Subject: Tracked spray crawler for orchards

Hello,

We build orchard equipment and sell it through dealers. Our growers want to stay out of the spray mist, and their tractors rut the wet alleys. Please design a tracked, remote-controlled mist sprayer with a 70 L tank. We expect to sell 120 a year.

It has to pass a 1.0 m gate with the spray gear turned in. Without the spray gear it may be 1.5 m long. Nothing may stand higher than 0.85 m, because of low branches. We need 120 mm of ground clearance between the tracks and a mean ground pressure below 10 kPa when laden. The rated payload is 150 kg: a full tank, and the rest as cans and tools on top. Growers move it on small trailers, so the dry mass should be 130 kg.

It should drive at 3 km/h, and climb and hold a 15 degree slope fully loaded, over roots and stones. It must treat trees 4 m high on both sides at once, with up to 2 L/min in all. The operator must be able to aim each side separately on the move, from level to 75 degrees up. One tank and one charge should give 30 minutes of spraying.

Please use the battery we already stock: 44.4 V, 22 Ah, 224 x 140 x 88 mm, 4.9 kg, with its 1,200 W charger. Continuous draw may reach 3.5 kW. The pack should charge in place, and also come out in the orchard with the tank full.

The operator works by camera from up to 500 m. Drive power must be off within one second of a stop command or a lost link, and there must be a stop on the machine too.

It will meet mud, hosing down, crop chemicals and 35 °C. Dealers do the repairs, with hand tools and ordinary trade spares.

Regards

The designer's answer:

**What the orchard asks of the machine**

I design for 300 kg laden: 150 kg of payload on a machine that may come out near 150 kg. On 15 degrees the slope takes 300 × 9.81 × sin 15° = 762 N. I allow 10 % of the force square to the slope for rolling on soft ground, another 284 N. That makes 523 N per track.

The ground run between front and rear wheels is 893 mm. Two tracks 190 mm wide give 0.339 m², so 2,943 N makes 8.7 kPa. Tracks of 150 mm would give 11 kPa and fail.

**Water low, electrics in front**

The tank lies between the tracks, its underside 200 mm above the ground. A bulkhead closes off a dry bay in the nose for battery, drives and controls. The alternative is a shorter hull with the tank above the motors. These reach 388 mm, so tank and filler would end near 670 mm, and the deck lies level with them. The blowers on it need 195 mm more, and that makes 865 mm against the limit of 850.

The hull is 2 mm steel sheet, cut by laser, bent and welded; the covers are 2 mm 5052 aluminium to save mass. At 120 a year this needs no press tools. Thin walls can't take a suspension's moments, so 6 mm doublers carry the standoffs, backed by the bulkhead in front and a 50 mm square beam behind.

The tank is rotationally moulded HDPE with 4 mm walls. One mould suits this volume, and the piece has no seams to leak. Grooves locate two straps. It rests on three steel beams. The deck has three aluminium channels beneath it: even with all 785 N of deck load in the middle of one, 785 × 466 / 4 = 91 N m gives about 140 MPa, against a yield near 190.

**Turning the tracks inside a narrow hull**

Two in-line drives on the sprockets' axis would each need 206 mm for motor and brake and about 100 mm for a gearbox, 612 mm in all. The hull is 466 mm wide inside, and even the full gate width would only allow 580. So each motor lies lengthwise on a 25:1 worm reducer.

A 1,000 W motor gives 3.4 N m; through 25:1 at 78 % that is 66 N m. The sprocket has nine teeth at 64 mm, a pitch radius of 92 mm, so the slope needs 523 × 0.092 = 48 N m. The peak of 130 N m is for turning. At 103 rpm the track runs 0.99 m/s. The spring-applied brake holds 4 × 25 = 100 N m, where the slope asks 35 N m per side.

At peak pull, with 245 N of slack tension, the sprocket loads its shaft with at most 1.9 kN, 52 mm outside the middle of the 6205 bearing. That is 100 N m; with the 130 N m of torque it makes about 100 MPa in the 25 mm C45 shaft. Bending is 65 MPa of that; even doubled for the notches, it stays below the 250 or so that C45 endures. A welded bridge ties the reducers together, so that this pull doesn't work on the thin walls alone. The sprocket is two milled acetal halves on a steel hub; a dowel under one tooth keeps their teeth in line.

**Keeping the track on the ground**

Rigid rollers would be simpler, but on a root one axle could carry a whole side, 1.5 kN, while its neighbours hang free. I use a sprung front arm and two sprung bogies a side, each with a rocker that shares its load between two axles. The front wheel rises 34 mm and a rocker's pivot 27 mm.

Arms, rockers and frame plates are 5 mm 6061-T6, cut by laser. The front coil-over reaches 1,860 + 56 × 27 = 3.4 kN at its stop. On the upper pin that makes 3,372 / 4 × (85 − 9) = 64 N m, about 385 MPa in a 12 mm pin. Quenched and tempered 42CrMo4 bears 750.

The preload has a lever of 57 mm, so it holds the front arm down with 106 N m. I estimate the need at rated pull at 104 N m. The margin is thin, and above rated pull the arm may lift. So before release the front spring and its pin must be worked out anew for the 130 N m peak.

A full front bump frees about 26 mm of track. The idler therefore slides in an open fork, with a spring behind it that takes up the slack and a jack screw that sets its rear stop. A stretched track uses up about half of the idler's 30 mm of forward travel, and a full bump then leaves some 13 mm of slack. That stays open: if a test on stones throws the track, the idler needs a longer way forward, and the skirt above it more room.

**Putting mist where the tree is**

A fixed ring of nozzles would spread the air over the whole arc, and couldn't follow a gap or a tall tree. Instead each side has a 500 W blower, a stretch hose and one nozzle on an arm that pans, lifts and tilts. The nozzle can point from 50 degrees below level to 85 degrees above.

With the arm low, about 1 kg of nozzle, hose load and air thrust at 250 mm asks 2.5 N m; the lift actuator is rated at 5. The tilt ram's 100 N on a 24 mm crank gives 2.4 N m at mid-travel and about 2 N m at the ends.

Each pump gives up to 1.5 L/min, with a relief valve set to 3 bar; a needle valve sets the flow. The liquid reaches a screw-in brass jet through a 4 mm tube inside the air hose, so that tube can't snag on branches. The tube lies in coils that open as the hose stretches.

The blower bodies are printed in ASA, since an injection mould for each hand wouldn't pay at 120 a year. Domes and cones are spun.

**Power, heat and stopping**

At rated load the motors take 50 A, the blowers 22 A and the 24 V side about 6 A: 78 × 44.4 = 3.46 kW. The main cables are 16 mm², behind a 125 A fuse.

The gear motors deliver 2 × 66 × 10.8 = 1.4 kW from 2.2 kW, so with the electronics some 0.8 kW heats the bay. A fan moving 110 m³/h carries that off with a rise of about 23 K. It draws through a mat under the right skirt, and the air leaves under the left one.

A separate stop receiver opens the main contactor on command, or 0.5 s after losing its link. The button on the rear wall opens it too. The brakes then close by spring, and releasing the button starts nothing.

Cables cross the bulkhead through membrane entries, each in its own hole, and leave the deck through glands.

**Building and repairing it**

The hull is welded and coated first. The four suspension modules are built on the bench and bolted on from outside. The drives follow, then the tracks, pushed on from the side with the sprockets' halves lying in their loops and the idlers backed off. Next come bridge, tray, tank, pumps, deck with blowers, nose and spray arms.

Wheels, bearings, shaft seals, hoses, pumps and screws are trade parts. Filter and pumps are reached by the rear door. The pack comes out through the nose: eight screws for the cover, then two thumb screws. That is slow for a daily change, so there is a charging socket on the rear wall.

**Check against the brief**

- Width 1.0 m: met, 886 mm over the idler axles with the arms astern.
- Length 1.5 m: met, 1,336 mm without spray gear. The arms add up to 0.35 m astern.
- Height 0.85 m: met, 736 mm at the nozzle's highest.
- Clearance 120 mm: met, 133 mm under the floor drains. Axle ends and their nuts stand lower, up to 5 mm past the tracks' inner edges.
- Ground pressure 10 kPa: met as a mean, 8.7 kPa; it peaks under the wheels.
- Dry mass 130 kg: missed. That was the budget; the pieces add up to about 149 kg. Steel hull and suspension are where to save. The welded hull weighs about 36 kg; in aluminium half as thick again it would lose about 17 of the 19 kg, and the suspension would have to lose the rest, at a higher price and with walls and welds worked out anew. So I ask the buyer whether the growers' trailers can take 149 kg.
- Tank and payload: 70 L met, as 732 × 442 × 232 mm inside makes 75 L, less about 1 for rounded edges and grooves; for 150 kg the deck beams are met by calculation, the suspension is to be tested laden.
- Speed 3 km/h: 3.6 by calculation, to be tested on soft ground.
- Slope 15 degrees: met by calculation on even ground, 48 of 66 N m to climb and 35 of 100 to hold; grip on wet grass, and roots and stones, to be tested.
- Flow 2 L/min: within the pumps' 3 L/min, to be tested at the jets.
- Trees 4 m high: to be tested.
- Aim: met, 85 degrees up. Turned inward the two arms can meet, and only the controller keeps them apart. Each turret must get a fixed stop against that, which isn't in the model yet.
- 30 minutes: the tank lasts 35 at 2 L/min. The blowers take 0.98 kW, driving at 0.5 m/s about 0.21 and the 24 V side up to 0.27, so 80 % of 977 Wh lasts 32 minutes; to be tested. The last fifth is kept for the drive home.
- Draw 3.5 kW: not shown as a continuous draw. The sum of 3.46 kW has only 1 % in hand and leaves out the converter's loss; the draw is to be measured, and the drive controllers' current limit set by it. Short peaks reach 120 A.
- Pack: met, charged in place or changed with the tank full.
- Control at 500 m: the radios are rated for 1 km; to be tested among trees.
- Stop within 1 s: 0.5 s plus the contactor's release; to be tested. Stop on the machine: met, on the rear wall.
- 35 °C: the bay may reach 58 °C at rated load; to be tested. Lithium-ion cells usually bear about 60 °C in use and 45 °C on charge. The pack's plug carries only power, so a sensor is glued under the middle of its shelf; by it the control board slows the drives but leaves them their pull, from a reading that is to be set by test. The pack's own protection board must hold off charging, which is to be checked. Both cost time on hot days.
- Mud, hosing and chemicals: seals and hoses to be tested.
- Repairs with hand tools: met for outer wheels, pumps and pack. For an inner wheel the suspension module must come off the hull.

**Still open**

- Aluminium hull and lighter suspension, which the model below doesn't have: release waits for the buyer's answer on 149 kg.
- Heat of the pack: no release before the reading that slows the drives is set, and the pack's hold on charging is checked.
- Front spring and its pin for the 130 N m peak, and fixed stops for the turrets: both are due before release.
- Slack of a stretched track after a full bump: a test on stones decides whether the idler needs a longer way forward.

design.py (build123d, millimetres) builds the pieces and their assembly, and ends with product, the parts list, where each made piece names the folder of its shop programs. Its other words: bodies: what moves as one, the first standing still; joins: how the copies of a body hold; joints: a tree, each at 0 in the pose drawn; stops: copies that meet at the end of a range; loops: pins that close a linkage; couples: gears, screws, belts and cables; followers: pushed along until they touch; rolls: how it runs on the floor; springs: their two ends; cables: drawn only; order: each copy with the way it comes from, and how far; show: about six seconds of the product at work; along: threaded on before the wire is fixed; carries: the load of its use; yearly: how many are made in a year; spec: the ratings, loads, sizes and flows of such a product; drives: what moves each axis; tools: tool points with their payload. Part 1 of 5:

FILE: design.py
"""Tracked spray crawler, 70 L. x is the robot's left, y its rear, z up; the origin lies on the floor."""
from math import acos, atan2, cos, degrees, dist, pi, radians, sin, tan

from build123d import *


SIDES = {"left": 1, "right": -1}
X, Y, Z = Vector(1, 0, 0), Vector(0, 1, 0), Vector(0, 0, 1)


def polar(length, angle, start=(0, 0)):
    return (start[0] + length * cos(radians(angle)), start[1] + length * sin(radians(angle)))


def heading(a, b):
    return degrees(atan2(b[1] - a[1], b[0] - a[0]))


def offset_from(origin, point):
    return (point[0] - origin[0], point[1] - origin[1])


def on(plane, x=None, y=None, z=None):
    """The point of a plane that has the two given coordinates."""
    known, free = Vector(x or 0, y or 0, z or 0), X if x is None else Y if y is None else Z
    return known + free * ((plane.origin - known).dot(plane.z_dir) / free.dot(plane.z_dir))


def meet(a, b, c):
    """The corner of three planes."""
    turns = ((a, b, c), (b, c, a), (c, a, b))
    total = sum((q.z_dir.cross(r.z_dir) * p.origin.dot(p.z_dir) for p, q, r in turns), Vector())
    return total / a.z_dir.dot(b.z_dir.cross(c.z_dir))


def flip(v, side=-1):
    v = Vector(v)
    return Vector(side * v.X, v.Y, v.Z)


def seat(point, way, x_dir=None):
    """A place at a point, with its z axis along way."""
    return Location(Plane(Vector(point), x_dir=x_dir, z_dir=Vector(way)))


def turned_over(plane, thickness):
    """The places of a flat piece on the left, and of the same piece turned over on the right."""
    return [Location(plane), seat(flip(plane.offset(thickness).origin), -flip(plane.z_dir), flip(plane.x_dir))]


def both_sides(points, way):
    return [seat(flip(p, side), flip(way, side)) for side in SIDES.values() for p in points]


def on_side(seats, side):
    return [s for s in seats if s.position.X * side > 0]


def across(x, yz, way=1):
    """A place on an axis that runs across the robot; sketches there are drawn in y and z."""
    return seat((x, *yz), X * way, Y)


def facet(point, a, b):
    """The plane through three points; seen from outside they run anticlockwise."""
    return Plane(point, z_dir=(a - point).cross(b - point))


# ---------------------------------------------------------------- standard parts
BUTTON_HEAD = {3: (5.7, 1.65, 2), 4: (7.6, 2.2, 2.5), 5: (9.5, 2.75, 3), 6: (10.5, 3.3, 4), 8: (14, 4.4, 5)}  # ISO 7380: across, high, key
CAP_HEAD = {6: (10, 6, 5), 8: (13, 8, 6), 10: (16, 10, 8)}  # ISO 4762
PITCH = {3: 0.5, 4: 0.7, 5: 0.8, 6: 1, 8: 1.25, 10: 1.5, 12: 1.75}
CLEARANCE = {3: 3.4, 4: 4.5, 5: 5.5, 6: 6.6, 8: 8.5, 10: 11}
CLINCH = {4: (5.4, 7.9, 2), 5: (6.4, 8.7, 2), 6: (8.7, 11, 4)}  # hole, body, height
TAPPING_D, TAPPING_PILOT, CENTRE_D = 3.5, 2.7, 3.5
SEAL_POST_D, STUD_L, THUMB_SCREW = 7.1, 38, (5, 10)  # clinched standoff M4; clinched stud M4; DIN 464
BUSH_FLANGE = 1
WASHERS = {"Pin washer": (6.4, 18, 1.6), "Mount washer": (10.5, 20, 2)}  # ISO 7093 M6, ISO 7089 M10: bore, outside, thick

# ---------------------------------------------------------------- hull
HULL_HALF, FLOOR_Z, DECK_Z, REAR_Y = 235, 140, 485, 1020
WALL_T, COVER_T = 2, 2  # steel hull, aluminium covers
GASKET_T, GASKET_GAP = 1.5, 1.2  # flat rubber as cut, and as it is squeezed
SEAL_T, SEAL_GAP, SEAL_LAND = 3, 2, 18  # foam under nose cover and hatches: as cut, squeezed down to the posts that take the screws, wide
INSIDE_HALF = HULL_HALF - WALL_T
BROW_GAP, BROW_HALF, BROW_SEAL, LIP_H = 2, INSIDE_HALF - 2, (2 * INSIDE_HALF, 10, 3), 16  # foam from wall to wall in the seam between deck and nose cover
FLOOR_TOP = FLOOR_Z + WALL_T
BROW_Y, NOSE_Y, BEAK_Y, NOSE_SLOPE = -18, -234, -264, 15
CHIN_Y, CHIN_Z, CHIN_APEX_Z, RAMP_Y = -125, 188, 340, -12
SKIRT_HALF, SKIRT_SLOPE, SKIRT_FRONT_Y = 300, 35, -18
FLANGE_W, LIP_X, SEAM = 26, (3, INSIDE_HALF - 4), 0.5

FLOOR = Plane((0, 0, FLOOR_Z), z_dir=-Z)
SIDE = Plane((HULL_HALF, 0, 0), z_dir=X)
REAR = Plane((0, REAR_Y, 0), z_dir=Y)
SLOPE = Plane((0, BROW_Y, DECK_Z), x_dir=X, z_dir=(0, -sin(radians(NOSE_SLOPE)), cos(radians(NOSE_SLOPE))))
SKIRT = Plane((HULL_HALF, 0, DECK_Z), z_dir=(sin(radians(SKIRT_SLOPE)), 0, cos(radians(SKIRT_SLOPE))))
NOSE_CORNER, BEAK, CHIN_CORNER = on(SLOPE, x=HULL_HALF, y=NOSE_Y), on(SLOPE, x=0, y=BEAK_Y), Vector(HULL_HALF, CHIN_Y, CHIN_Z)
CHEEK = facet(BEAK, CHIN_CORNER, NOSE_CORNER)  # the left half of the front panel
CHIN = facet(on(CHEEK, x=0, z=CHIN_APEX_Z), flip(CHIN_CORNER), CHIN_CORNER)
RAMP = facet(CHIN_CORNER, flip(CHIN_CORNER), Vector(0, RAMP_Y, FLOOR_Z))
UNDER_SKIRT, BEHIND_CHEEK, BEHIND_CHIN = (p.offset(-COVER_T) for p in (SKIRT, CHEEK, CHIN))
UNDER_SLOPE, NOSE_LIP = (p.offset(-COVER_T - SEAL_GAP) for p in (SLOPE, CHEEK))  # the seats of the nose cover's seals
SEAT_Y = (NOSE_Y + 17, BROW_Y - 6)  # of the side walls' flanges under the nose cover

WINDOW_Z = (316, 360)
WINDOW_HALF = HULL_HALF * (CHIN_APEX_Z - WINDOW_Z[0]) / (CHIN_APEX_Z - CHIN_Z)  # its lower corners lie on the creases
LAMP_X, LAMP_Z, LAMP_L, LAMP_H, LAMP_SKEW, LAMP_LEDS = 122, 382, 104, 17, 10, 6
HATCH, HATCH_INSET = [(64, -36), (170, -36), (170, -168), (78, -206)], 9  # corners; the screws stand in from the edge
LAMP_HOLES = [(end * (LAMP_L / 2 + 8), 0) for end in (-1, 1)]
ANTENNA_XY, ANTENNA_SWIVEL = (92, -62), {"left": 52, "right": -15}
ANTENNA_STUB, ANTENNA_WHIP, ANTENNA_BEND = 30, 80, 83
POWER_BUTTON_Y = -85
RAIL_X, RAIL_Y, RAIL_H, RAIL_BAR, RAIL_FOOT, RAIL_RAKE = 203, 396, 27, 12, (125, 23), 14
RAIL_L, RAIL_T = 708, 2.5
DECK_HOLE_Y, DECK_HOLE_D = 338, 220
BLOWER_GLAND, ARM_GLAND, TUBE_GROMMET = (180, 812), (208, 845), (176, 556)
BULKHEAD_Y, BULKHEAD_LIP, BULKHEAD_SEAL = 198, 20, (2 * INSIDE_HALF, 16, 3)
BULKHEAD_TOP, BULKHEAD_SEAL_Y = DECK_Z - COVER_T - BROW_GAP, BULKHEAD_Y + BULKHEAD_LIP - BULKHEAD_SEAL[1] / 2
CABLE_ENTRY, LOOM_HOLE, LANE_R, LANE_D = (135, 452), 30, 8, (7, 7, 4, 5, 5)  # five cables pass the bulkhead on each side
DECK_BEAM_Y, DECK_BEAM, DECK_BEAM_T, DECK_BEAM_HOLES = (4, 480, 758), (34, 22), 3, (-217, 0, 217)
CLEAT_Y, CLEAT, CLEAT_HOLE = 385, (20, 26), 13
AIR_SLOT_Y, AIR_SLOT_Z, AIR_SLOT, AIR_SLOTS, AIR_SLOT_PITCH, AIR_MAT = 109, 445, (48, 7), 15, 11, (165, 58, 6)  # under the skirts
AIR_BOX, AIR_BOX_Z, AIR_BOX_WALL, AIR_BOSS_D = (170, 85, 27), 434, 2.5, 11  # behind the right slots, above the motor
AIR_BOX_STUDS = [(end * 62, AIR_SLOT_Z - AIR_MAT[1] / 2 - AIR_BOSS_D / 2 - AIR_BOX_Z) for end in (-1, 1)]  # the mat stands on their bosses
BAY_FAN, BAY_FAN_BORE, BAY_FAN_BOLTS = (80, 38), 76, 71.5
DRAIN_VALVE_XY, FLOOR_DRAIN_D = (88, BULKHEAD_Y - 15), 8
BEAM_Y, BEAM, BEAM_WALL, BEAM_VENT_X, BEAM_VENT_D = (290, 860), 20, 2, 200, 4
MAIN_BEAM_Y, MAIN_BEAM, DOUBLER_T = 595, 50, 6
DOOR_HALF, DOOR_Z, DOOR_RIM = 148, (196, 326), 18
STOP_BUTTON_XZ, CHARGE_XZ = (0, 440), (-90, 440)

# ---------------------------------------------------------------- tank and plumbing
TANK_L, TANK_W, TANK_H, TANK_WALL, TANK_R = 740, 450, 240, 4, 25
TANK_Y, TANK_Z = 590, 200  # middle and underside
FILLER_Y, FILLER_Z, FILLER_R, FILLER_BORE, FILLER_PCD = 352, 482, 94, 120, 152
STRAP_Y, STRAP_W, STRAP_GROOVE, STRAP_SCREW_Z, PAD_T = (530, 795), 30, 8, 452, 3
HANGER_DROP = DECK_Z - COVER_T - STRAP_SCREW_Z  # deck beams and cleats hang on screws in the row of the straps' screws
STRAP_Z, STRAP_SLOT = TANK_Z + TANK_H - STRAP_GROOVE + PAD_T - 0.5, 14  # the straps are pressed down in their slots until their pads give 0.5
KEEL_X, KEELS, SUMP_R, SUMP_H = 110, ((280, 620), (740, 900)), 35, 12
OUTLET_Y, OUTLET_D, OUTLET_BOSS, RETURN_Y, RETURN_D, RETURN_BOSS = 680, 18, 14, 915, 8, 10
PUMP_XY, PORT_Z, DRAIN_Z, FLUSH_BOSS_D, FLUSH_FACE_Y = (135, 989), 168, 164, 30, REAR_Y + 1
FEED_HOSE, FEED_BORE, FEED_Z, FEED_BIGHT = (16, 22, 26), 12, 158, (152, 828)  # bore, outside, length on a tail
GUARD, GUARD_T, GUARD_FOOT, GUARD_BOLT_X = (60, 52, 48), 3, 28, 45  # wide, out from the wall, high
PUMP_INLET, PUMP_OUTLET, RELIEF_PORTS, RELIEF_H = (-66, 0, PORT_Z - FLOOR_TOP), (-38, 0, 62), 20, 28
RETURN_X = PUMP_XY[0] + PUMP_OUTLET[0] - RELIEF_PORTS

# ---------------------------------------------------------------- tracks and suspension; places are (y, z)
TRACK_X, TRACK_W, BELT_T, TREAD_H, TREAD_BARS, TRACK_PITCH = 340, 190, 10, 14, 44, 64
TREAD_RIB, TREAD_RIBS, TREAD_RIB_PITCH = (4, 1), 16, 12
LUG_H, LUG_BASE, LUG_TOP, LUG_ROW = 16, 30, 17, (12, 44)
GROUND_RUN = TREAD_H + BELT_T
SPROCKET, TEETH, TOOTH_W, TOOTH_ROOT = (-96, 295), 9, 24, 65
SPROCKET_R = round(TEETH * TRACK_PITCH / (2 * pi) - BELT_T / 2, 1)
SPROCKET_DISC, SPROCKET_HALF_W, SPROCKET_PCD, SPROCKET_BOLTS = 10, 55, 72, 6
DOWEL, DOWEL_R, DOWEL_HOLE = (6, 20), 76, 12  # under one tooth: the halves go together only with their teeth in line
WHEEL_D = {"Road": 125, "Bogie": 100, "Rear": 200}
TYRE = {"Road": (34, 19), "Bogie": (34, 17), "Rear": (36, 20)}  # wide, deep
WHEEL_HUB_L, AXLE_D, AXLE_L, AXLE_BODY_D, AXLE_THREAD = 38, 12, 200, 18, 19
FRONT_WHEEL, REAR_WHEEL = (25, GROUND_RUN + WHEEL_D["Road"] / 2), (918, GROUND_RUN + WHEEL_D["Rear"] / 2)
TOP_ROLLER, IDLER = (474, 330), (797, 319)
PLATE_T, PLATE_GAP, ARM_GAP, COLLAR_D = 5, 80, 67.5, 18
COLLAR_L = (PLATE_GAP - ARM_GAP) / 2
PIN_D, BUSH_D, POST_D, PRESS_D = 12, 14, 16, 10
PIN_FLAT, PIN_PLAY, PIN_SCREW, PIN_THREAD = 5, 0.1, 6, 16  # the pins' ends go through the plates, and a flat keeps them from turning
MOUNT_BOLT, STANDOFF_D, STANDOFF_SPIGOT, STANDOFF_THREAD = 10, 25, (16, 5), 22
STANDOFF_L = TRACK_X - PLATE_GAP / 2 - PLATE_T - HULL_HALF - DOUBLER_T
MOUNT_POST_D, MOUNT_SPIGOT = 22, (14, PLATE_T - 0.5)
FRONT_PIVOT, FRONT_TRAVEL = (-30, 198), 25
FRONT_HORN, FRONT_POST, GUIDE_D, GUIDE_W = (-82, 168), (-36, 136), 64, 16
FRONT_EYE, FRONT_DAMPER_L = (6, 143), 200
FRONT_TOP = polar(FRONT_DAMPER_L, 63, FRONT_EYE)
BOGIE_PIVOTS, BOGIE_TRAVEL, BOGIE_DROOP = [(194, 182), (503, 182)], 15, 5
ROCKER_PIVOT, BOGIE_EYE, BOGIE_DAMPER_L, BOGIE_DAMPER_ANGLE = (94, -87), (53, -60), 175, 54  # from the bogie arm's pivot
ROCKER_HALF, ROCKER_SLOT_R, ROCKER_RANGE = 77, 22, (-25, 5)
ROCKER_DROP = BOGIE_PIVOTS[0][1] + ROCKER_PIVOT[1] - GROUND_RUN - WHEEL_D["Bogie"] / 2
BOGIE_TOPS = [polar(BOGIE_DAMPER_L, BOGIE_DAMPER_ANGLE, (y + BOGIE_EYE[0], z + BOGIE_EYE[1])) for y, z in BOGIE_PIVOTS]
MOUNTS = {"Front": [(158, 184), (178, 250), (250, 196)], "Rear": [(442, 184), (560, 197), (562, 262), (690, 198)]}  # bolted through to the hull
POSTS = {"Front": [(2, 246), (356, 313)], "Rear": [(388, 222), (392, 192), (526, 261), (652, 178), (735, 289), (790, 136)]}
JACK_ANGLE, JACK_REACH, JACK_D, JACK_L, JACK_FLAT = 64, 126, 10, 140, 9  # the angle halves the track's wrap on the idler
JACK_TRAVEL, JACK_TAKE_UP, FORK_ROOT, FORK_TIP = 25, 15, -64, 22  # back, the idler frees 18 of track; on, it takes up 13 of a long or stretched one
JACK_POST, JACK_POST_D, JACK_SEAT, JACK_NUT = polar(-JACK_REACH, JACK_ANGLE, IDLER), 22, 24, (17, 30)
CARRIAGE, CARRIAGE_H, CARRIAGE_BODY, CARRIAGE_HALF, TONGUE_H, IDLER_AXLE_L = (-28, 17), 30, PLATE_GAP - 0.3, 48, 18, 206  # behind and before the axle
IDLER_STOP, HEEL_L, HEEL_H, HEEL_GROOVE, TONGUE_LEAD = 30, 8, 3, 4, 0.5  # this far out a heel on each tongue meets its fork's hook, with the tread still below the skirt
SPRING_POCKET_D, JACK_TIP, JACK_COLLAR, JACK_SPIGOT = 25, 12, (28, 4), (18, 10)  # the pocket's floor lies JACK_TIP behind the axle
EYE_W, EYE_D, DAMPER_D, SPRING_SEAT, SPRING_HEAD = 18, 22, 30, 20, 40
# The front spring, 56 N/mm and 1860 N, holds its arm down with 106 N m: rated pull, the track's own tension and the wheel's load ask 104.
# The bogies stand a quarter into their travel. The idler's spring, 4.4 N/mm and 200 N, keeps 245 N in the slack run, and follows up the 26 of track that a full bump frees.
SPRINGS = {"Front": dict(wire=8, outer=50, coils=10, preload=33), "Bogie": dict(wire=5.5, outer=44, coils=9, preload=15), "Idler": dict(wire=2.5, outer=24, coils=9, preload=44)}
DAMPER_L = {"Front": FRONT_DAMPER_L, "Bogie": BOGIE_DAMPER_L}
SPRING_L = {kind: length - SPRING_SEAT - SPRING_HEAD for kind, length in DAMPER_L.items()} | {"Idler": 45}  # as fitted


def stroke(pivot, eye, top, angle):
    """How far a damper closes while its arm swings up through angle."""
    return dist(eye, top) - dist(polar(dist(pivot, eye), heading(pivot, eye) + angle, pivot), top)


STROKE = {"Front": stroke(FRONT_PIVOT, FRONT_EYE, FRONT_TOP, FRONT_TRAVEL),
          "Bogie": stroke((0, 0), BOGIE_EYE, offset_from(BOGIE_PIVOTS[0], BOGIE_TOPS[0]), BOGIE_TRAVEL)}
REBOUND = {"Front": 0, "Bogie": -stroke((0, 0), BOGIE_EYE, offset_from(BOGIE_PIVOTS[0], BOGIE_TOPS[0]), -BOGIE_DROOP)}

# ---------------------------------------------------------------- track drive
RATIO, WORM_CENTRES, REDUCER_W, REDUCER_R, REDUCER_PCD, REGISTER_D = 25, 50, 92, 52, 85, 70  # size 50 worm reducer
MOTOR_SQUARE, MOTOR_START, MOTOR_L, BRAKE_D, BRAKE_L = 86, 80, 170, 84, 36
REDUCER_X = INSIDE_HALF - REDUCER_W / 2
SHAFT_D, SHAFT_COLLAR_D, KEY_W, KEY_H, KEY_L, KEY_SEAT = 25, 30, 8, 7, 40, 4  # key DIN 6885 A
BEARING_D, BEARING_W, BEARING_RACE, CIRCLIP_D, CIRCLIP_T, SEAL_BORE, SEAL_W = 52, 15, 33.6, 55, 2, 35, 7  # 6205, DIN 472, 35 x 52 x 7
HOUSING_L, HOUSING_D, HOUSING_FLANGE, BEARING_AT = 73, 66, (100, 10), 45  # from the hull's side outward
HUB_AT, HUB_PILOT_D, HUB_FLANGE, CLAMP_RING_T = BEARING_AT + BEARING_W, 50, (88, 10), 3
SPROCKET_AT = TRACK_X - HULL_HALF
HUB_END = SPROCKET_AT + SPROCKET_DISC + 6
SHAFT_SPAN, SHAFT_COLLAR = (-90, HUB_END - 1), (2, BEARING_AT)
BRIDGE, BRIDGE_WALL, BRIDGE_T, BRIDGE_DROP = (40, 50), 4, 8, 75
BRIDGE_HALF, BRIDGE_HOLES = INSIDE_HALF - REDUCER_W - BRIDGE_T, [(29.5, -9), (29.5, 9)]
KEYS_AT, SHAFT_CAP, SHAFT_THREAD = (-50, HUB_END - 28), (40, 5), 18

# ---------------------------------------------------------------- electrics
TRAY_HALF, TRAY_Y, TRAY_Z = INSIDE_HALF - REDUCER_W, -148, 245
TRAY_NOSE, TRAY_STEP_Y = TRAY_HALF - BRIDGE_T - 5, -38  # narrower between the reducers
TRAY_TOP = TRAY_Z + WALL_T
TRAY_GROMMETS = [(-100, 18), (0, 18), (100, 18)]
TRAY_SCREW_X, TRAY_WINDOW_Y, TRAY_WINDOW = 125, 128, (200, 90)
BATTERY, BATTERY_Z, BATTERY_PLAY, FOAM_T, FOAM_GAP = (224, 140, 88), 360, 0.5, 6, 4  # high enough to slide forward over the electrics
BATTERY_FACE = BULKHEAD_Y - COVER_T - FOAM_GAP - BATTERY[1]
BATTERY_Y, BATTERY_SCREW_X, BATTERY_SOCKET, BATTERY_PLUG = BATTERY_FACE + BATTERY[1] / 2, 127, (70, 64), (28, 12, 30)  # across and up; the plug's nose, its depth, its grip
SHELF_BACK, SHELF_FRONT, BATTERY_BAR, BAR_SCREW = 40, 28, (62, 3), (95, BATTERY_Z - 14)
PACK_SENSOR = (20, 12, 6)  # under the middle of the pack's shelf
LOOM_X, LOOM_Z = 131, 340  # the cables run below the pack's way out, and rise beside it
BOARD, BOARD_XY, BOARD_LIFT, BOARD_T, BOARD_INSET, BOARD_CORNER = (150, 100), (-50, -88), 8, 1.6, 5, 3
BOARD_HOLES = [(sx * (BOARD[0] / 2 - BOARD_INSET), sy * (BOARD[1] / 2 - BOARD_INSET)) for sx in (-1, 1) for sy in (-1, 1)]
PLUGS = {"supply": (56, 42), "left pump": (36, 42), "left brake": (18, 42), "left lamp": (0, 42), "right lamp": (-18, 42),
         "right brake": (-36, 42), "right pump": (-54, 42), "left pan": (67, 26), "right pan": (-67, 26), "left arm": (67, 8), "right arm": (-67, 8),
         "left drive": (67, -12), "right drive": (-67, -12), "receiver": (-68, -31), "left blower": (50, -43), "right blower": (38, -43), "stop": (20, -42), "pack sensor": (-10, -42), "fan": (-40, -42)}
TRAY_UNITS = {"Fuse block": ((56, -84), (44, 92, 24)), "Main fuse": ((102, -96), (22, 44, 18)), "Small fuse block": ((102, -34), (30, 24, 22)),
              "Contactor": ((50, 14), (42, 44, 56)), "Receiver": ((-52, -16), (30, 16, 14)), "Stop receiver": ((-52, 40), (48, 40, 24))}  # place, body
EAR = 6
CONTROLLER_XY, CONTROLLER, CONVERTER_XY, CONVERTER = (150, 95), (110, 150, 45), (0, 24), (110, 62, 32)
POCKET_BACK_Y, POCKET_WALL = -184, 7

# ---------------------------------------------------------------- blowers; along their axis from the front face
BLOWER_X, BLOWER_Y, BLOWER_Z = 144, 603, 568
BLOWER_D, BLOWER_L, BLOWER_BORE, BLOWER_PCD, BLOWER_LEDGE = 148, 65, 120, 135, 47
SHELL_T, SHELL_HOLE, DOME_H, VENTS, VENT_R, VENT_W = 1, 4, 22, 16, (12, 26), 3
CONE_L, HOSE_BORE, HOSE_D, CUFF_L = 86, 32, 36, 24
FAN_D, FAN_L, FAN_MOTOR_D, FAN_MOTOR_L, FAN_PCD = 119, 42, 66, 62, 100
BLOCK_W, BLOCK_TOP, VALVE_UP, VALVE_L, VALVE_AF, ELBOW_SWING, INSERT = 30, 106, 85, 46, 14, 35, (14, 9)
PEDESTAL_W, PEDESTAL_L, PEDESTAL_HOLES = 84, 52, [(-33, 24), (33, 24), (-33, 54), (33, 54)]
SADDLE_R, SADDLE_FOOT = (61, 75), (64, 26)
BLOWER_SCREW_ANGLES = range(0, 360, 60)
G18_D, TUBE_NOSE = 9.73, (8, 20)  # G1/8; the push-in end of the valve's socket

# ---------------------------------------------------------------- spray arms
PAN_XY, SHELF_Z, PAN_OUT, PAN_RANGE = (180, 1085), 408, 38, (-75, 105)  # degrees outward from straight astern
BRACKET_T, BRACKET_HALF, BRACKET_H, BRACKET_BOLTS = 2.5, 32, 72, [(x, SHELF_Z - drop) for x in (-14, 14) for drop in (18, 58)]
SERVO_D, SERVO_L, SERVO_PCD, OUTPUT_D, OUTPUT_H, OUTPUT_PCD = 50, 37, 42, 30, 6, 20
TURRET_T, LIFT_OUT, LIFT_UP, LIFT, LIFT_RANGE = 3, 70, 54, 68, (10, 90)
SPRAY_ARM_L, SPRAY_ARM_HALF, SPRAY_ARM_T, ARM_COVER = 162, 24, 2, (-12, 104, -44, 6)
ARM_PIN_D, ARM_BUSH_D, RAM_FOOT, COVER_PIN, CRANK_R, RAM_EYE_W = 8, 10, (42, -24), (92, -2), 24, (18, 12)
NOZZLE_ELEVATION, TILT_RANGE, NOZZLE_UP, CRADLE_HALF = 33, (-25, 30), 56, 20.75
NOZZLE_D, NOZZLE_FLAT, NOZZLE_BACK, NOZZLE_L, NOZZLE_CAP_L, NOZZLE_MOUTH = 48, 22.5, -26, 54, 52, 34
NOZZLE_THREAD, NOZZLE_THREAD_L, NOZZLE_BORE, NOZZLE_SCREWS = (42, 1.5), 12, 25, (-2, 15)
NOZZLE_RIBS, RIB_D, RIB_FOOT_R, RIB_GAP = 4, 52, 6, 60  # the gap is in degrees; the round feet are left by the mill
SWIRL_D, SWIRL_L, SWIRL_VANES, STEM_D, JET_D, ORIFICE_D = 35, 12, 6, 10, 5, 1.5
CRANK = polar(CRANK_R, LIFT - NOZZLE_ELEVATION - 90)
RAM_HEAD = (SPRAY_ARM_L, -CRANK_R)
RAM_L, RAM_STROKE = dist(RAM_FOOT, RAM_HEAD), (12, 13)  # in and out from there

# ---------------------------------------------------------------- screws of the covers: under the head, z outward
TOP_ROW = SLOPE.offset(-14)
LIP_SCREWS = both_sides([meet(CHEEK, TOP_ROW, Plane.YZ.offset(x)) for x in (40, 135, 220)], CHEEK.z_dir)
CHEEK_SCREWS = both_sides([on(CHEEK, x=220, z=302)], CHEEK.z_dir)
CHIN_SCREWS = both_sides([on(CHIN, x=x, z=CHIN_Z + 11) for x in (55, 165)], CHIN.z_dir)
NOSE_SCREW_X = HULL_HALF - 14
NOSE_SCREWS = both_sides([on(SLOPE, x=NOSE_SCREW_X, y=-45)], SLOPE.z_dir)
BEAM_SCREWS = {y: [seat((x, y, DECK_Z), Z) for x in xs] for y, xs in zip(DECK_BEAM_Y, (DECK_BEAM_HOLES, (), DECK_BEAM_HOLES[::2]))}  # the deck only rests on the middle beam
CLEAT_SCREWS = both_sides([(INSIDE_HALF - CLEAT_HOLE, CLEAT_Y, DECK_Z)], Z)
BULKHEAD_SCREWS = both_sides([(195, BULKHEAD_SEAL_Y, DECK_Z)], Z)
HANGER_SCREWS = {y: both_sides([(HULL_HALF, y, STRAP_SCREW_Z)], X) for y in (*DECK_BEAM_Y, CLEAT_Y)}
STERN_SCREWS = both_sides([(110, REAR_Y - 14, DECK_Z)], Z)
DECK_SCREWS = sum(BEAM_SCREWS.values(), []) + CLEAT_SCREWS + BULKHEAD_SCREWS + STERN_SCREWS
ANTENNA_SEATS = both_sides([on(SLOPE, x=ANTENNA_XY[0], y=ANTENNA_XY[1]) + SLOPE.z_dir * (SEAL_GAP + COVER_T)], SLOPE.z_dir)
DOOR_HOLES = [(x, z) for x in (9 - DOOR_HALF, 0, DOOR_HALF - 9) for z in (DOOR_Z[0] + 9, DOOR_Z[1] - 9)]
DOOR_SCREWS = [seat((x, REAR_Y + GASKET_GAP + COVER_T, z), Y) for x, z in DOOR_HOLES]
RAIL_HOLES = [end * (RAIL_L / 2 - along) for end in (-1, 1) for along in (22, RAIL_FOOT[0] - 22)]
RAIL_SCREWS = both_sides([(RAIL_X + 15, RAIL_Y + y, DECK_Z + RAIL_T) for y in RAIL_HOLES], Z)
SADDLE_HOLES = [(x, -SHELL_T - 16) for x in (-20, 20)]
SADDLE_SCREWS = both_sides([(BLOWER_X + x, BLOWER_Y + y, DECK_Z - COVER_T) for x, y in SADDLE_HOLES], -Z)
PEDESTAL_SCREWS = both_sides([(BLOWER_X + x, BLOWER_Y + y, DECK_Z - COVER_T) for x, y in PEDESTAL_HOLES], -Z)
BRACKET_SCREWS = both_sides([(PAN_XY[0] + x, REAR_Y + BRACKET_T, z) for x, z in BRACKET_BOLTS], Y)
STRAP_SCREWS = both_sides([(HULL_HALF, y, STRAP_SCREW_Z) for y in STRAP_Y], X)
TRAY_SCREWS = both_sides([(TRAY_SCREW_X, BULKHEAD_Y - CLEAT_HOLE, TRAY_TOP)], Z)
TRAY_CLEAT_SCREWS = both_sides([(TRAY_SCREW_X, BULKHEAD_Y + WALL_T, TRAY_Z - HANGER_DROP)], Y)
BAY_FAN_HOLES = [(u * BAY_FAN_BOLTS / 2, v * BAY_FAN_BOLTS / 2) for u in (-1, 1) for v in (-1, 1)]
AIR_BOX_PLACE = across(-INSIDE_HALF, (AIR_SLOT_Y, AIR_BOX_Z))
AIR_STUDS = [AIR_BOX_PLACE * Pos(*p, -WALL_T) for p in AIR_BOX_STUDS]
GUARD_SCREWS = both_sides([(GUARD_BOLT_X, REAR_Y + GUARD_T, DRAIN_Z)], Y)
TRAY_NOSE_SCREWS = [seat((x, SPROCKET[0] + y, TRAY_TOP), Z) for x, y in BRIDGE_HOLES]
BATTERY_SCREWS = both_sides([(BATTERY_SCREW_X, BATTERY_Y, BATTERY_Z + COVER_T)], Z)
SHELF_SCREWS = both_sides([(BATTERY_SCREW_X, BULKHEAD_Y - COVER_T, BATTERY_Z + SHELF_BACK - 14)], -Y)
BAR_SCREWS = both_sides([(BAR_SCREW[0], BATTERY_FACE - BATTERY_BAR[1], BAR_SCREW[1])], -Y)
UNIT_SCREWS = [seat((x, y + end * (size[1] / 2 + EAR), TRAY_TOP + WALL_T), Z) for (x, y), size in TRAY_UNITS.values() for end in (-1, 1)]
BOARD_POSTS = [seat((BOARD_XY[0] + x, BOARD_XY[1] + y, TRAY_Z), Z) for x, y in BOARD_HOLES]
FOOT_HOLES = {"Drive controller": [(x, y) for x in (-42, 42) for y in (-62, 62)], "Converter": [(-42, 0), (42, 0)], "Pump": [(x, y) for x in (-25, 25) for y in (-17, 17)],
              "Suction filter": [(-26, 0), (26, 0)]}
FLOOR_UNITS = {"Drive controller": [(s * CONTROLLER_XY[0], CONTROLLER_XY[1]) for s in SIDES.values()], "Converter": [CONVERTER_XY],
               "Pump": [(s * PUMP_XY[0], PUMP_XY[1]) for s in SIDES.values()], "Suction filter": [(0, PUMP_XY[1])]}
FLOOR_SCREWS = {name: [seat((x + u, y + v, FLOOR_Z), -Z) for x, y in places for u, v in FOOT_HOLES[name]] for name, places in FLOOR_UNITS.items()}
REDUCER_BOLTS = [polar(REDUCER_PCD / 2, a) for a in (45, 135, 225, 315)]
PAN_LEAD_Z = SHELF_Z - BRACKET_H - 14


# ================================================================ features that many pieces share
def rod(d, z0, z1, mode=Mode.ADD):
    with Locations((0, 0, (z0 + z1) / 2)):
        Cylinder(d / 2, abs(z1 - z0), mode=mode)


def bore(d, z0, z1):
    rod(d, z0, z1, Mode.SUBTRACT)


def block(x, y, z, mode=Mode.ADD):
    with Locations((sum(x) / 2, sum(y) / 2, sum(z) / 2)):
        Box(abs(x[1] - x[0]), abs(y[1] - y[0]), abs(z[1] - z[0]), mode=mode)


def pierce(seats, d, depth=7):
    """Holes through the sheets that lie under each seat."""
    with Locations(*seats):
        bore(d, 2, -depth)


def turned(profile, mode=Mode.ADD):
    """Revolves a closed list of (radius, z) about Z."""
    with BuildSketch(Plane.XZ) as section:
        add(outline([(r, z, *rest) for r, z, *rest in profile]))
    revolve(section.sketch, axis=Axis.Z, mode=mode)


def prism(af, z0, z1, mode=Mode.ADD):
    with BuildSketch(Plane.XY.offset(z0)) as hexagon:
        RegularPolygon(af / 2, 6, major_radius=False)
    extrude(hexagon.sketch, amount=z1 - z0, mode=mode)


def outline(corners, radius=0):
    """A face through corners (u, v) or (u, v, radius of the corner)."""
    points = [Vector(*c[:2]) for c in corners]
    with BuildSketch() as shape:
        with BuildLine():
            ends = []
            for k, corner in enumerate(corners):
                r, here = corner[2] if len(corner) > 2 else radius, points[k]
                back, ahead = (points[k - 1] - here).normalized(), (points[(k + 1) % len(points)] - here).normalized()
                half = radians(back.get_angle(ahead)) / 2
                ends.append((here + back * (r / tan(half)), here + ahead * (r / tan(half))))
                if r:
                    ThreePointArc(ends[-1][0], here + (back + ahead).normalized() * (r / sin(half) - r), ends[-1][1])
            for (_, start), (end, _) in zip(ends, ends[1:] + ends[:1]):
                Line(start, end)
        make_face()
    face = shape.sketch.face()
    return face if face.normal_at().Z > 0 else -face


def holes(points, d):
    with Locations(*points):
        Circle(d / 2, mode=Mode.SUBTRACT)


def tapped_hole(d, length):
    """Profile (radius, depth) of a blind tapped hole: the thread, three pitches of tap drill below it, and the drill's point."""
    core, deep = round(d - PITCH[d] + 0.01, 1) / 2, length + 3 * PITCH[d]
    return [(0, 0), (d / 2, 0), (d / 2, length), (core, length), (core, deep), (0, deep + core * tan(radians(31)))]


def tap_end(d, length, z, way):
    turned([(r, z - way * depth) for r, depth in tapped_hole(d, length)], Mode.SUBTRACT)


def centre_hole(z, way):
    turned([(0, z), (CENTRE_D / 2, z), (0, z - way * CENTRE_D / 2 / tan(radians(30)))], Mode.SUBTRACT)


def shaft_profile(*steps, edge=0.5):
    """Outside of a turned piece from steps (diameter, from, to), with its outer corners broken."""
    line = []
    for k, (d, z0, z1) in enumerate(steps):
        r = d / 2
        line += [(r - edge, z0), (r, z0 + edge)] if k == 0 or steps[k - 1][0] < d - 2 * edge else [(r, z0)]
        line += [(r, z1 - edge), (r - edge, z1)] if k == len(steps) - 1 or steps[k + 1][0] < d - 2 * edge else [(r, z1)]
    return line


def ring_section(inside, outside, z0, z1):
    return [(inside / 2, z0), (outside / 2, z0), (outside / 2, z1), (inside / 2, z1)]


def solid_of(line):
    return [(0, line[0][1]), *line, (0, line[-1][1])]


class Folded:
    """Bent sheet, from the corners of its panels on one face, as if the bends were sharp. The metal lies behind that face.
    A flange's first two corners lie on the crease with its parent. The inner radius is one thickness."""

    def __init__(self, thickness, outward, corners):
        self.t, self.panels, self.normals, self.bends = thickness, [[Vector(c) for c in corners]], [Vector(outward).normalized()], []

    def flange(self, corners, parent=0):
        corners = [Vector(c) for c in corners]
        start, along = corners[0], (corners[1] - corners[0]).normalized()
        square = lambda panel: sum((p - start - along * (p - start).dot(along) for p in panel), Vector()).normalized()
        ahead, onward, normal = -square(self.panels[parent]), square(corners), self.normals[parent]
        angle = atan2(onward.dot(normal), onward.dot(ahead))  # positive toward the face
        radius = self.t if angle > 0 else 2 * self.t
        setback = radius * tan(abs(angle) / 2)
        self.panels[parent] = self.trimmed(self.panels[parent], start - ahead * setback, -ahead)
        self.panels.append(self.trimmed(corners, start + onward * setback, onward))
        self.normals.append(normal * cos(angle) - ahead * sin(angle))
        self.bends.append(dict(parent=parent, child=len(self.panels) - 1, start=start, along=along, ahead=ahead, onward=onward, angle=angle, radius=radius, setback=setback))
        return len(self.panels) - 1

    @staticmethod
    def trimmed(panel, point, inward):
        kept = []
        for a, b in zip(panel, panel[1:] + panel[:1]):
            da, db = (a - point).dot(inward), (b - point).dot(inward)
            kept += [a] * (da >= 0) + ([a + (b - a) * (da / (da - db))] if da * db < 0 else [])
        return kept

    def span(self, bend):
        """Where along its crease a bend begins and ends."""
        ends = [[(p - bend["start"]).dot(bend["along"]) for p in self.panels[bend[panel]] if abs((p - bend["start"]).dot(way) - bend["setback"]) < 1e-4]
                for panel, way in (("parent", -bend["ahead"]), ("child", bend["onward"]))]
        return max(map(min, ends)), min(map(max, ends))

    def solid(self):
        parts = [Solid.extrude(Face(Wire.make_polygon(panel)), normal * -self.t) for panel, normal in zip(self.panels, self.normals)]
        for bend in self.bends:
            normal, turn = self.normals[bend["parent"]], 1 if bend["angle"] > 0 else -1
            a, b = (bend["start"] - bend["ahead"] * bend["setback"] + bend["along"] * s for s in self.span(bend))
            edge = Face(Wire.make_polygon([a, b, b - normal * self.t, a - normal * self.t]))
            parts.append(Solid.revolve(edge, degrees(abs(bend["angle"])), Axis(a + normal * turn * bend["radius"], bend["ahead"].cross(normal) * turn)))
        return parts[0].fuse(*parts[1:], tol=1e-4).clean()


def strip(a, b, way, width):
    """Corners of a flange that runs from the crease a to b along way."""
    a, b, way = Vector(a), Vector(b), Vector(way).normalized()
    return [a, b, b + way * width, a + way * width]


def downhill(plane, a, b, toward):
    """The direction in a plane that is square to a-b and leans toward a given way."""
    way = plane.z_dir.cross(b - a).normalized()
    return way if way.dot(toward) > 0 else -way


# ================================================================ hull
def side_sheet(side):
    skirt_seat = on(UNDER_SKIRT.offset(-WALL_T), x=HULL_HALF, y=0).Z
    top = Plane.XY.offset(skirt_seat)
    nose = meet(SIDE, UNDER_SLOPE, BEHIND_CHEEK)
    wall = [meet(SIDE, FLOOR, RAMP), meet(SIDE, FLOOR, REAR), meet(SIDE, top, REAR), meet(SIDE, top, UNDER_SLOPE), nose, meet(SIDE, BEHIND_CHEEK, RAMP)]
    under_skirt = strip((HULL_HALF, 0, skirt_seat), (HULL_HALF, REAR_Y - 5, skirt_seat), downhill(SKIRT, Vector(), Y, X), FLANGE_W + 4)
    under_nose = strip(*(on(UNDER_SLOPE, x=HULL_HALF, y=y) for y in SEAT_Y), -X, FLANGE_W)
    high, low = (on(BEHIND_CHEEK, x=HULL_HALF, z=z) for z in (nose.Z - FLANGE_W, CHIN_Z + 32))  # it ends below the nose cover's lip
    behind_front = strip(high, low, downhill(CHEEK, high, low, -X), FLANGE_W)
    sheet = Folded(WALL_T, X * side, [flip(p, side) for p in wall])
    for flange in (behind_front, under_nose, under_skirt):
        sheet.flange([flip(p, side) for p in flange])
    return sheet


def hull_side(side):
    with BuildPart() as wall:
        add(side_sheet(side).solid())
        pierce(on_side(CHEEK_SCREWS, side), CLINCH[4][0], 4)
        pierce(on_side(NOSE_SCREWS, side), SEAL_POST_D)
        if side == SIDES["right"]:
            pierce(AIR_STUDS, 4, 1)
        pierce([s for pair in HANGER_SCREWS.values() for s in pair if s.position.X * side > 0], CLEARANCE[5] + 0.5)
        with BuildSketch(Plane.YZ.offset(side * HULL_HALF)):
            with Locations(*[(y, STRAP_SCREW_Z) for y in STRAP_Y]):
                SlotOverall(STRAP_SLOT, CLEARANCE[5], rotation=90)
            with Locations((AIR_SLOT_Y, AIR_SLOT_Z)), GridLocations(AIR_SLOT_PITCH, 0, AIR_SLOTS, 1):  # the cooling air enters on the right, and leaves on the left
                SlotOverall(*AIR_SLOT, rotation=90)
        extrude(amount=-side * WALL_T, mode=Mode.SUBTRACT)
        with Locations(across(side * HULL_HALF, SPROCKET, side)):
            bore(REGISTER_D + 0.4, 1, -3)
            pierce(REDUCER_BOLTS, CLEARANCE[8] + 0.5)
    return wall.part


def make_left_side():
    return hull_side(SIDES["left"])


def make_right_side():
    return hull_side(SIDES["right"])


def floor_sheet():
    w, top = INSIDE_HALF, DECK_Z - COVER_T
    chin, chin_lip = (meet(RAMP, BEHIND_CHIN, Plane.YZ.offset(x)) for x in (w, 185))
    sheet = Folded(WALL_T, -Z, [(-w, RAMP_Y, FLOOR_Z), (w, RAMP_Y, FLOOR_Z), (w, REAR_Y, FLOOR_Z), (-w, REAR_Y, FLOOR_Z)])
    ramp = sheet.flange([(-w, RAMP_Y, FLOOR_Z), (w, RAMP_Y, FLOOR_Z), chin, flip(chin)])
    sheet.flange(strip(chin_lip, flip(chin_lip), downhill(CHIN, Vector(), X, Z), FLANGE_W - 2), ramp)
    stern = sheet.flange(strip((-w, REAR_Y, FLOOR_Z), (w, REAR_Y, FLOOR_Z), Z, top - FLOOR_Z))
    sheet.flange(strip((4 - w, REAR_Y, top), (w - 4, REAR_Y, top), -Y, FLANGE_W - 2), stern)
    return sheet


def make_floor():
    """Floor, front ramp and rear wall in one sheet."""
    stern = lambda x, z: seat((x, REAR_Y, z), Y)
    with BuildPart() as floor:
        add(floor_sheet().solid())
        pierce(CHIN_SCREWS + DOOR_SCREWS, CLINCH[4][0])
        pierce(STERN_SCREWS, CLINCH[5][0])
        pierce(BRACKET_SCREWS + GUARD_SCREWS, CLINCH[6][0])
        pierce(sum(FLOOR_SCREWS.values(), []), CLEARANCE[4])
        pierce([stern(*STOP_BUTTON_XZ), stern(*CHARGE_XZ)], 22.3)
        pierce([stern(side * PAN_XY[0], PAN_LEAD_Z) for side in SIDES.values()], 12)
        pierce(both_sides([(200, BULKHEAD_Y + 25, FLOOR_Z), (215, REAR_Y - 90, FLOOR_Z)], -Z), FLOOR_DRAIN_D)  # drains of the wet bay
        pierce(both_sides([(*DRAIN_VALVE_XY, FLOOR_Z)], -Z), FLOOR_DRAIN_D)  # for the dry bay's one-way drains
        pierce([stern(0, DRAIN_Z)], FLUSH_BOSS_D + 1)
        with BuildSketch(Plane((0, REAR_Y, sum(DOOR_Z) / 2), x_dir=X, z_dir=Y)):
            RectangleRounded(2 * (DOOR_HALF - DOOR_RIM), DOOR_Z[1] - DOOR_Z[0] - 2 * DOOR_RIM, 10)
        extrude(amount=-WALL_T, mode=Mode.SUBTRACT)
    return floor.part


def bulkhead_sheet():
    w, y = INSIDE_HALF, BULKHEAD_Y
    sheet = Folded(WALL_T, -Y, [(-w, y, FLOOR_TOP), (w, y, FLOOR_TOP), (w, y, BULKHEAD_TOP), (-w, y, BULKHEAD_TOP)])
    sheet.flange(strip((-w, y, BULKHEAD_TOP), (w, y, BULKHEAD_TOP), Y, BULKHEAD_LIP))
    return sheet


CABLE_ENTRIES = [seat((side * CABLE_ENTRY[0], BULKHEAD_Y + WALL_T, CABLE_ENTRY[1]), Y, Z) for side in SIDES.values()]
LANES = [polar(LANE_R, 360 * k / len(LANE_D)) for k in range(len(LANE_D))]


def make_bulkhead():
    """Parts the dry bay in the nose from the tank; its lip carries the seal against the deck"""
    with BuildPart() as bulkhead:
        add(bulkhead_sheet().solid())
        pierce(CABLE_ENTRIES, LOOM_HOLE)
        pierce(TRAY_CLEAT_SCREWS, CLEARANCE[5] + 0.5)
        pierce(BULKHEAD_SCREWS + SHELF_SCREWS, CLINCH[5][0])
    return bulkhead.part


def box_tube(wide, high, wall, half, vent_x):
    with BuildPart() as tube:
        with BuildSketch(Plane.YZ):
            RectangleRounded(wide, high, wall + 1)
            RectangleRounded(wide - 2 * wall, high - 2 * wall, 1, mode=Mode.SUBTRACT)
        extrude(amount=half, both=True)
        with Locations((vent_x, 0, 0)):
            bore(BEAM_VENT_D, 0, -high)  # vent for welding
    return tube.part


def make_cross_member():
    """Carries the tank"""
    return box_tube(BEAM, BEAM, BEAM_WALL, INSIDE_HALF, BEAM_VENT_X)


def make_main_beam():
    """Carries the tank, and ties the rear doublers together against the tilt of the suspension"""
    return box_tube(MAIN_BEAM, MAIN_BEAM, BEAM_WALL, INSIDE_HALF, BEAM_VENT_X)


def doubler(corners, mounts, plug_welds, windows=()):
    """Carries a module's standoffs, and leads their moments past the thin side wall into the floor's edge and what is welded behind it."""
    with BuildPart() as plate:
        with BuildSketch():
            add(outline(corners, 8))
            holes(mounts, STANDOFF_SPIGOT[0] + 0.2)
            holes(plug_welds, 14)
            for window in windows:  # welded all round
                add(outline(window, 10), mode=Mode.SUBTRACT)
        extrude(amount=DOUBLER_T)
    return plate.part


def make_front_doubler():
    """Lies over the bulkhead"""
    return doubler([(132, FLOOR_TOP), (282, FLOOR_TOP), (270, 210), (204, 274), (160, 274), (138, 204)], MOUNTS["Front"], [(BULKHEAD_Y + 1, z) for z in (162, 192, 222)])


def make_rear_doubler():
    """Lies over the main beam"""
    return doubler([(420, FLOOR_TOP), (712, FLOOR_TOP), (712, 214), (580, 284), (542, 284), (420, 200)], MOUNTS["Rear"], [(MAIN_BEAM_Y, z) for z in (160, 194, 228)],
                   [[(472, 164), (530, 164), (530, 240), (472, 202)], [(622, 164), (662, 164), (662, 212), (622, 234)]])


def make_bridge_tube():
    """Ties the two reducers together against the pull of the tracks, and carries the tray"""
    with BuildPart() as tube:
        add(box_tube(*BRIDGE, BRIDGE_WALL, BRIDGE_HALF, 0))
        with Locations(*BRIDGE_HOLES):
            bore(4, 0, BRIDGE[1])
    return tube.part


def make_bridge_plate():
    """About the sprocket's axis"""
    half = [(42, 42, 12), (50, -42, 10), (BRIDGE[0] / 2 + 5, -BRIDGE_DROP - BRIDGE[1] / 2 - 5, 4)]
    with BuildPart() as plate:
        with BuildSketch():
            add(outline(half + [(-y, z, r) for y, z, r in half[::-1]]))
            holes([(0, 0)], 44)
            holes(REDUCER_BOLTS, CLEARANCE[8] + 0.5)
        extrude(amount=BRIDGE_T)
    return plate.part


def deck_sheet():
    front = BROW_Y + BROW_GAP / 2
    sheet = Folded(COVER_T, Z, [(-HULL_HALF, front, DECK_Z), (HULL_HALF, front, DECK_Z), (HULL_HALF, REAR_Y, DECK_Z), (-HULL_HALF, REAR_Y, DECK_Z)])
    sheet.flange(strip((-BROW_HALF, front, DECK_Z), (BROW_HALF, front, DECK_Z), -Z, LIP_H))
    skirt = [(HULL_HALF, front, DECK_Z), (HULL_HALF, REAR_Y, DECK_Z), on(SKIRT, x=SKIRT_HALF, y=REAR_Y), on(SKIRT, x=SKIRT_HALF, y=SKIRT_FRONT_Y + BROW_GAP / 2)]
    for side in SIDES.values():
        sheet.flange([flip(p, side) for p in skirt])
    return sheet


def make_deck():
    top = lambda *points: both_sides([(*p, DECK_Z) for p in points], Z)
    with BuildPart() as deck:
        add(deck_sheet().solid())
        pierce(DECK_SCREWS + SADDLE_SCREWS, CLEARANCE[5] + 1)
        pierce(RAIL_SCREWS, CLINCH[5][0])
        pierce(PEDESTAL_SCREWS, 4)
        pierce(top(BLOWER_GLAND, ARM_GLAND), 16.2)
        pierce(top(TUBE_GROMMET), 12)
        pierce([(0, DECK_HOLE_Y, DECK_Z)], DECK_HOLE_D)
    return deck.part

def deck_beam_sheet():
    """A channel that opens downward, with a tab at each end; its top lies on z = 0."""
    w, y, corner = INSIDE_HALF, DECK_BEAM[0] / 2, 2 * DECK_BEAM_T + 2
    sheet = Folded(DECK_BEAM_T, Z, [(-w, -y, 0), (w, -y, 0), (w, y, 0), (-w, y, 0)])
    for side in SIDES.values():
        sheet.flange(strip((side * w, corner - y, 0), (side * w, y - corner, 0), -Z, HANGER_DROP + 11))
    for side in SIDES.values():
        sheet.flange(strip((corner - w, side * y, 0), (w - corner, side * y, 0), -Z, DECK_BEAM[1]))
    return sheet


def make_deck_beam():
    """Carries the deck and its load to the side walls; it goes in after the tank"""
    with BuildPart() as beam:
        add(deck_beam_sheet().solid())
        pierce([(x, 0) for x in DECK_BEAM_HOLES] + both_sides([(INSIDE_HALF, 0, -HANGER_DROP)], X), CLINCH[5][0], 4)
    return beam.part


def cleat_sheet():
    """Its back lies on x = 0, its top on z = 0."""
    y, reach = CLEAT[0] / 2, CLEAT[1]
    sheet = Folded(WALL_T, Z, [(0, -y, 0), (reach, -y, 0), (reach, y, 0), (0, y, 0)])
    sheet.flange(strip((0, -y, 0), (0, y, 0), -Z, HANGER_DROP + 11))
    return sheet


CLEAT_SEATS = [seat((CLEAT_HOLE, 0, 0), Z), seat((0, 0, -HANGER_DROP), -X)]


def make_cleat():
    """Takes a screw from above: the deck's beside the filler, and the tray's"""
    with BuildPart() as cleat:
        add(cleat_sheet().solid())
        pierce(CLEAT_SEATS, CLINCH[5][0], 3)
    return cleat.part


def nose_cover_sheet():
    brow = on(SLOPE, x=HULL_HALF, y=BROW_Y - BROW_GAP / 2)
    edge = lambda x: meet(SLOPE, NOSE_LIP, Plane.YZ.offset(x))
    sheet = Folded(COVER_T, SLOPE.z_dir, [brow, edge(HULL_HALF), edge(0), flip(edge(HULL_HALF)), flip(brow)])
    lip = on(SLOPE, x=BROW_HALF, y=BROW_Y - BROW_GAP / 2)
    sheet.flange(strip(lip, flip(lip), -Z, LIP_H))
    behind_front = strip(*map(edge, LIP_X), downhill(CHEEK, *map(edge, LIP_X), -Z), FLANGE_W - 1)
    wing = [brow, edge(HULL_HALF), on(SKIRT, x=SKIRT_HALF, y=SKIRT_FRONT_Y - BROW_GAP / 2)]
    for side in SIDES.values():
        sheet.flange([flip(p, side) for p in behind_front])
    for side in SIDES.values():
        sheet.flange([flip(p, side) for p in wing])
    return sheet


def on_slope(x, y):
    """A point of the nose's slope in the slope's own plane."""
    return (x, (y - BROW_Y) / cos(radians(NOSE_SLOPE)))


def hatch_outline(inset=0):
    with BuildSketch(mode=Mode.PRIVATE) as shape:
        add(outline([on_slope(*corner) for corner in HATCH]))
        if inset:
            offset(amount=-inset, kind=Kind.INTERSECTION)
    return shape.sketch


def hatch_holes():
    """One in each corner, and one midway along each long edge."""
    rim = hatch_outline(HATCH_INSET)
    return [(p.X, p.Y) for p in [*rim.vertices(), *(edge.center() for edge in rim.edges().sort_by(SortBy.LENGTH)[2:])]]


HATCH_HOLES = hatch_holes()
HATCH_SCREWS = both_sides([SLOPE.from_local_coords((*p, SEAL_GAP + COVER_T)) for p in HATCH_HOLES], SLOPE.z_dir)


def hatch_opening():
    with BuildSketch() as opening:
        add(hatch_outline(SEAL_LAND))
        fillet(opening.vertices(), 4)
    return opening.sketch


def make_nose_cover():
    """The lid over fuses, board and pack. The notches at the ends of its lips are filled with sealant, which isn't drawn"""
    with BuildPart() as cover:
        add(nose_cover_sheet().solid())
        pierce(NOSE_SCREWS, CLEARANCE[4] + 0.5)
        pierce(HATCH_SCREWS + LIP_SCREWS, SEAL_POST_D)
        pierce([seat(on(SLOPE, x=0, y=POWER_BUTTON_Y), SLOPE.z_dir)], 12.2)
        with BuildSketch(SLOPE):
            add(hatch_opening())
            mirror(about=Plane.YZ)
        extrude(amount=COVER_T + 0.5, both=True, mode=Mode.SUBTRACT)
    return cover.part


def seal_run(plane, a, b, screws):
    """A strip of foam from a to b on the left: its plane, its length and its holes."""
    lying = Plane((a + b) / 2, x_dir=b - a, z_dir=plane.z_dir)
    return lying, round((b - a).length), [tuple(lying.to_local_coords(s.position))[:2] for s in on_side(screws, SIDES["left"])]


SEAL_RUNS = {"Lip seal": seal_run(NOSE_LIP, *(meet(NOSE_LIP, TOP_ROW, Plane.YZ.offset(x)) for x in (LIP_X[0] / 2, INSIDE_HALF - 1)), LIP_SCREWS),
             "Side seal": seal_run(UNDER_SLOPE, *(on(UNDER_SLOPE, x=NOSE_SCREW_X, y=y) for y in (SEAT_Y[0] - 5, SEAT_Y[1] + 2)), NOSE_SCREWS)}


def seal_strip(name):
    _, length, posts = SEAL_RUNS[name]
    with BuildPart() as seal:
        with BuildSketch():
            Rectangle(length, SEAL_LAND)
            holes(posts, SEAL_POST_D + 0.4)
        extrude(amount=SEAL_T)
    return seal.part


def make_lip_seal():
    """Between the nose cover's lip and the front panel"""
    return seal_strip("Lip seal")


def make_side_seal():
    """Between a side wall's flange and the nose cover"""
    return seal_strip("Side seal")


def front_panel_sheet():
    """The two cheeks are folded up from the chin; they meet in a short seam above the window."""
    sill, top = on(CHEEK, x=WINDOW_HALF, z=WINDOW_Z[0]), SLOPE.offset(-0.5)
    sheet = Folded(COVER_T, CHIN.z_dir, [flip(CHIN_CORNER), CHIN_CORNER, sill, flip(sill)])
    cheek = [sill, CHIN_CORNER, meet(CHEEK, SIDE, top), meet(CHEEK, Plane.YZ.offset(SEAM / 2), top), on(CHEEK, x=SEAM / 2, z=WINDOW_Z[1]), on(CHEEK, x=WINDOW_HALF, z=WINDOW_Z[1])]
    for side in SIDES.values():
        sheet.flange([flip(p, side) for p in cheek])
    return sheet


def lamp_plane(side):
    normal = flip(CHEEK.z_dir, side)
    return Plane(flip(on(CHEEK, x=LAMP_X, z=LAMP_Z), side), x_dir=Z.cross(normal), z_dir=normal)


def make_front_panel():
    with BuildPart() as panel:
        add(front_panel_sheet().solid())
        pierce(CHEEK_SCREWS + CHIN_SCREWS, CLEARANCE[4] + 1)
        pierce(LIP_SCREWS, CLEARANCE[4] + 0.5)
        for side in SIDES.values():
            with BuildSketch(lamp_plane(side)):
                add(outline([(u * LAMP_L / 2 - side * v * LAMP_SKEW / 2, v * LAMP_H / 2) for u, v in ((-1, -1), (1, -1), (1, 1), (-1, 1))], 2))
                with Locations(*LAMP_HOLES):
                    Circle(CLEARANCE[3] / 2)
            extrude(amount=COVER_T + 0.5, both=True, mode=Mode.SUBTRACT)
    return panel.part


def hatch_blank(thickness, hole, opening):
    with BuildPart() as blank:
        with BuildSketch():
            add(hatch_outline())
            fillet(vertices(), 4)
            holes(HATCH_HOLES, hole)
            if opening:
                add(hatch_opening(), mode=Mode.SUBTRACT)
            else:
                holes([on_slope(*ANTENNA_XY)], 8.2)
        extrude(amount=thickness)
    return blank.part


def make_hatch():
    return hatch_blank(COVER_T, CLEARANCE[4], opening=False)


def make_hatch_gasket():
    return hatch_blank(SEAL_T, SEAL_POST_D + 0.4, opening=True)


def door_blank(thickness, opening):
    with BuildPart() as blank:
        with BuildSketch():
            with Locations((0, sum(DOOR_Z) / 2)):
                RectangleRounded(2 * DOOR_HALF, DOOR_Z[1] - DOOR_Z[0], 8)
                if opening:
                    RectangleRounded(2 * (DOOR_HALF - DOOR_RIM), DOOR_Z[1] - DOOR_Z[0] - 2 * DOOR_RIM, 10, mode=Mode.SUBTRACT)
            holes(DOOR_HOLES, CLEARANCE[4])
        extrude(amount=thickness)
    return blank.part


def make_service_door():
    """Gives access to the valve, the filter and the pumps"""
    return door_blank(COVER_T, opening=False)


def make_door_gasket():
    return door_blank(GASKET_T, opening=True)


def rail_sheet():
    end, foot, under = RAIL_L / 2, RAIL_L / 2 - RAIL_FOOT[0], RAIL_H - RAIL_BAR
    half = [(foot - 10, under), (foot, 0), (end, 0), (end - RAIL_RAKE, RAIL_H)]
    sheet = Folded(RAIL_T, -X, [(0, y, z) for y, z in half] + [(0, -y, z) for y, z in half[::-1]])
    sheet.flange(strip((0, RAIL_RAKE - end, RAIL_H), (0, end - RAIL_RAKE, RAIL_H), X, RAIL_BAR))
    for way in (-1, 1):
        sheet.flange(strip((0, way * foot, 0), (0, way * end, 0), X, RAIL_FOOT[1]))
    return sheet


def make_deck_rail():
    with BuildPart() as rail:
        add(rail_sheet().solid())
        pierce([(RAIL_SCREWS[0].position.X - RAIL_X, y, RAIL_T) for y in RAIL_HOLES], CLEARANCE[5])
    return rail.part


def tray_sheet():
    w, lip, top = TRAY_HALF, TRAY_SCREW_X - CLEAT[0] / 2 - 3, BATTERY_Z - COVER_T
    half = [(TRAY_NOSE, TRAY_Y), (TRAY_NOSE, TRAY_STEP_Y), (w, TRAY_STEP_Y), (w, BULKHEAD_Y - WALL_T)]
    sheet = Folded(WALL_T, -Z, [(x, y, TRAY_Z) for x, y in half] + [(-x, y, TRAY_Z) for x, y in half[::-1]])
    sheet.flange(strip((-lip, BULKHEAD_Y - WALL_T, TRAY_Z), (lip, BULKHEAD_Y - WALL_T, TRAY_Z), -Z, 22))
    for side in SIDES.values():
        leg = sheet.flange(strip((side * w, TRAY_STEP_Y, TRAY_Z), (side * w, BULKHEAD_Y - 8, TRAY_Z), Z, top - TRAY_Z))
        sheet.flange(strip((side * w, BATTERY_FACE + 6, top), (side * w, BULKHEAD_Y - 28, top), X * -side, FLANGE_W), leg)
    return sheet
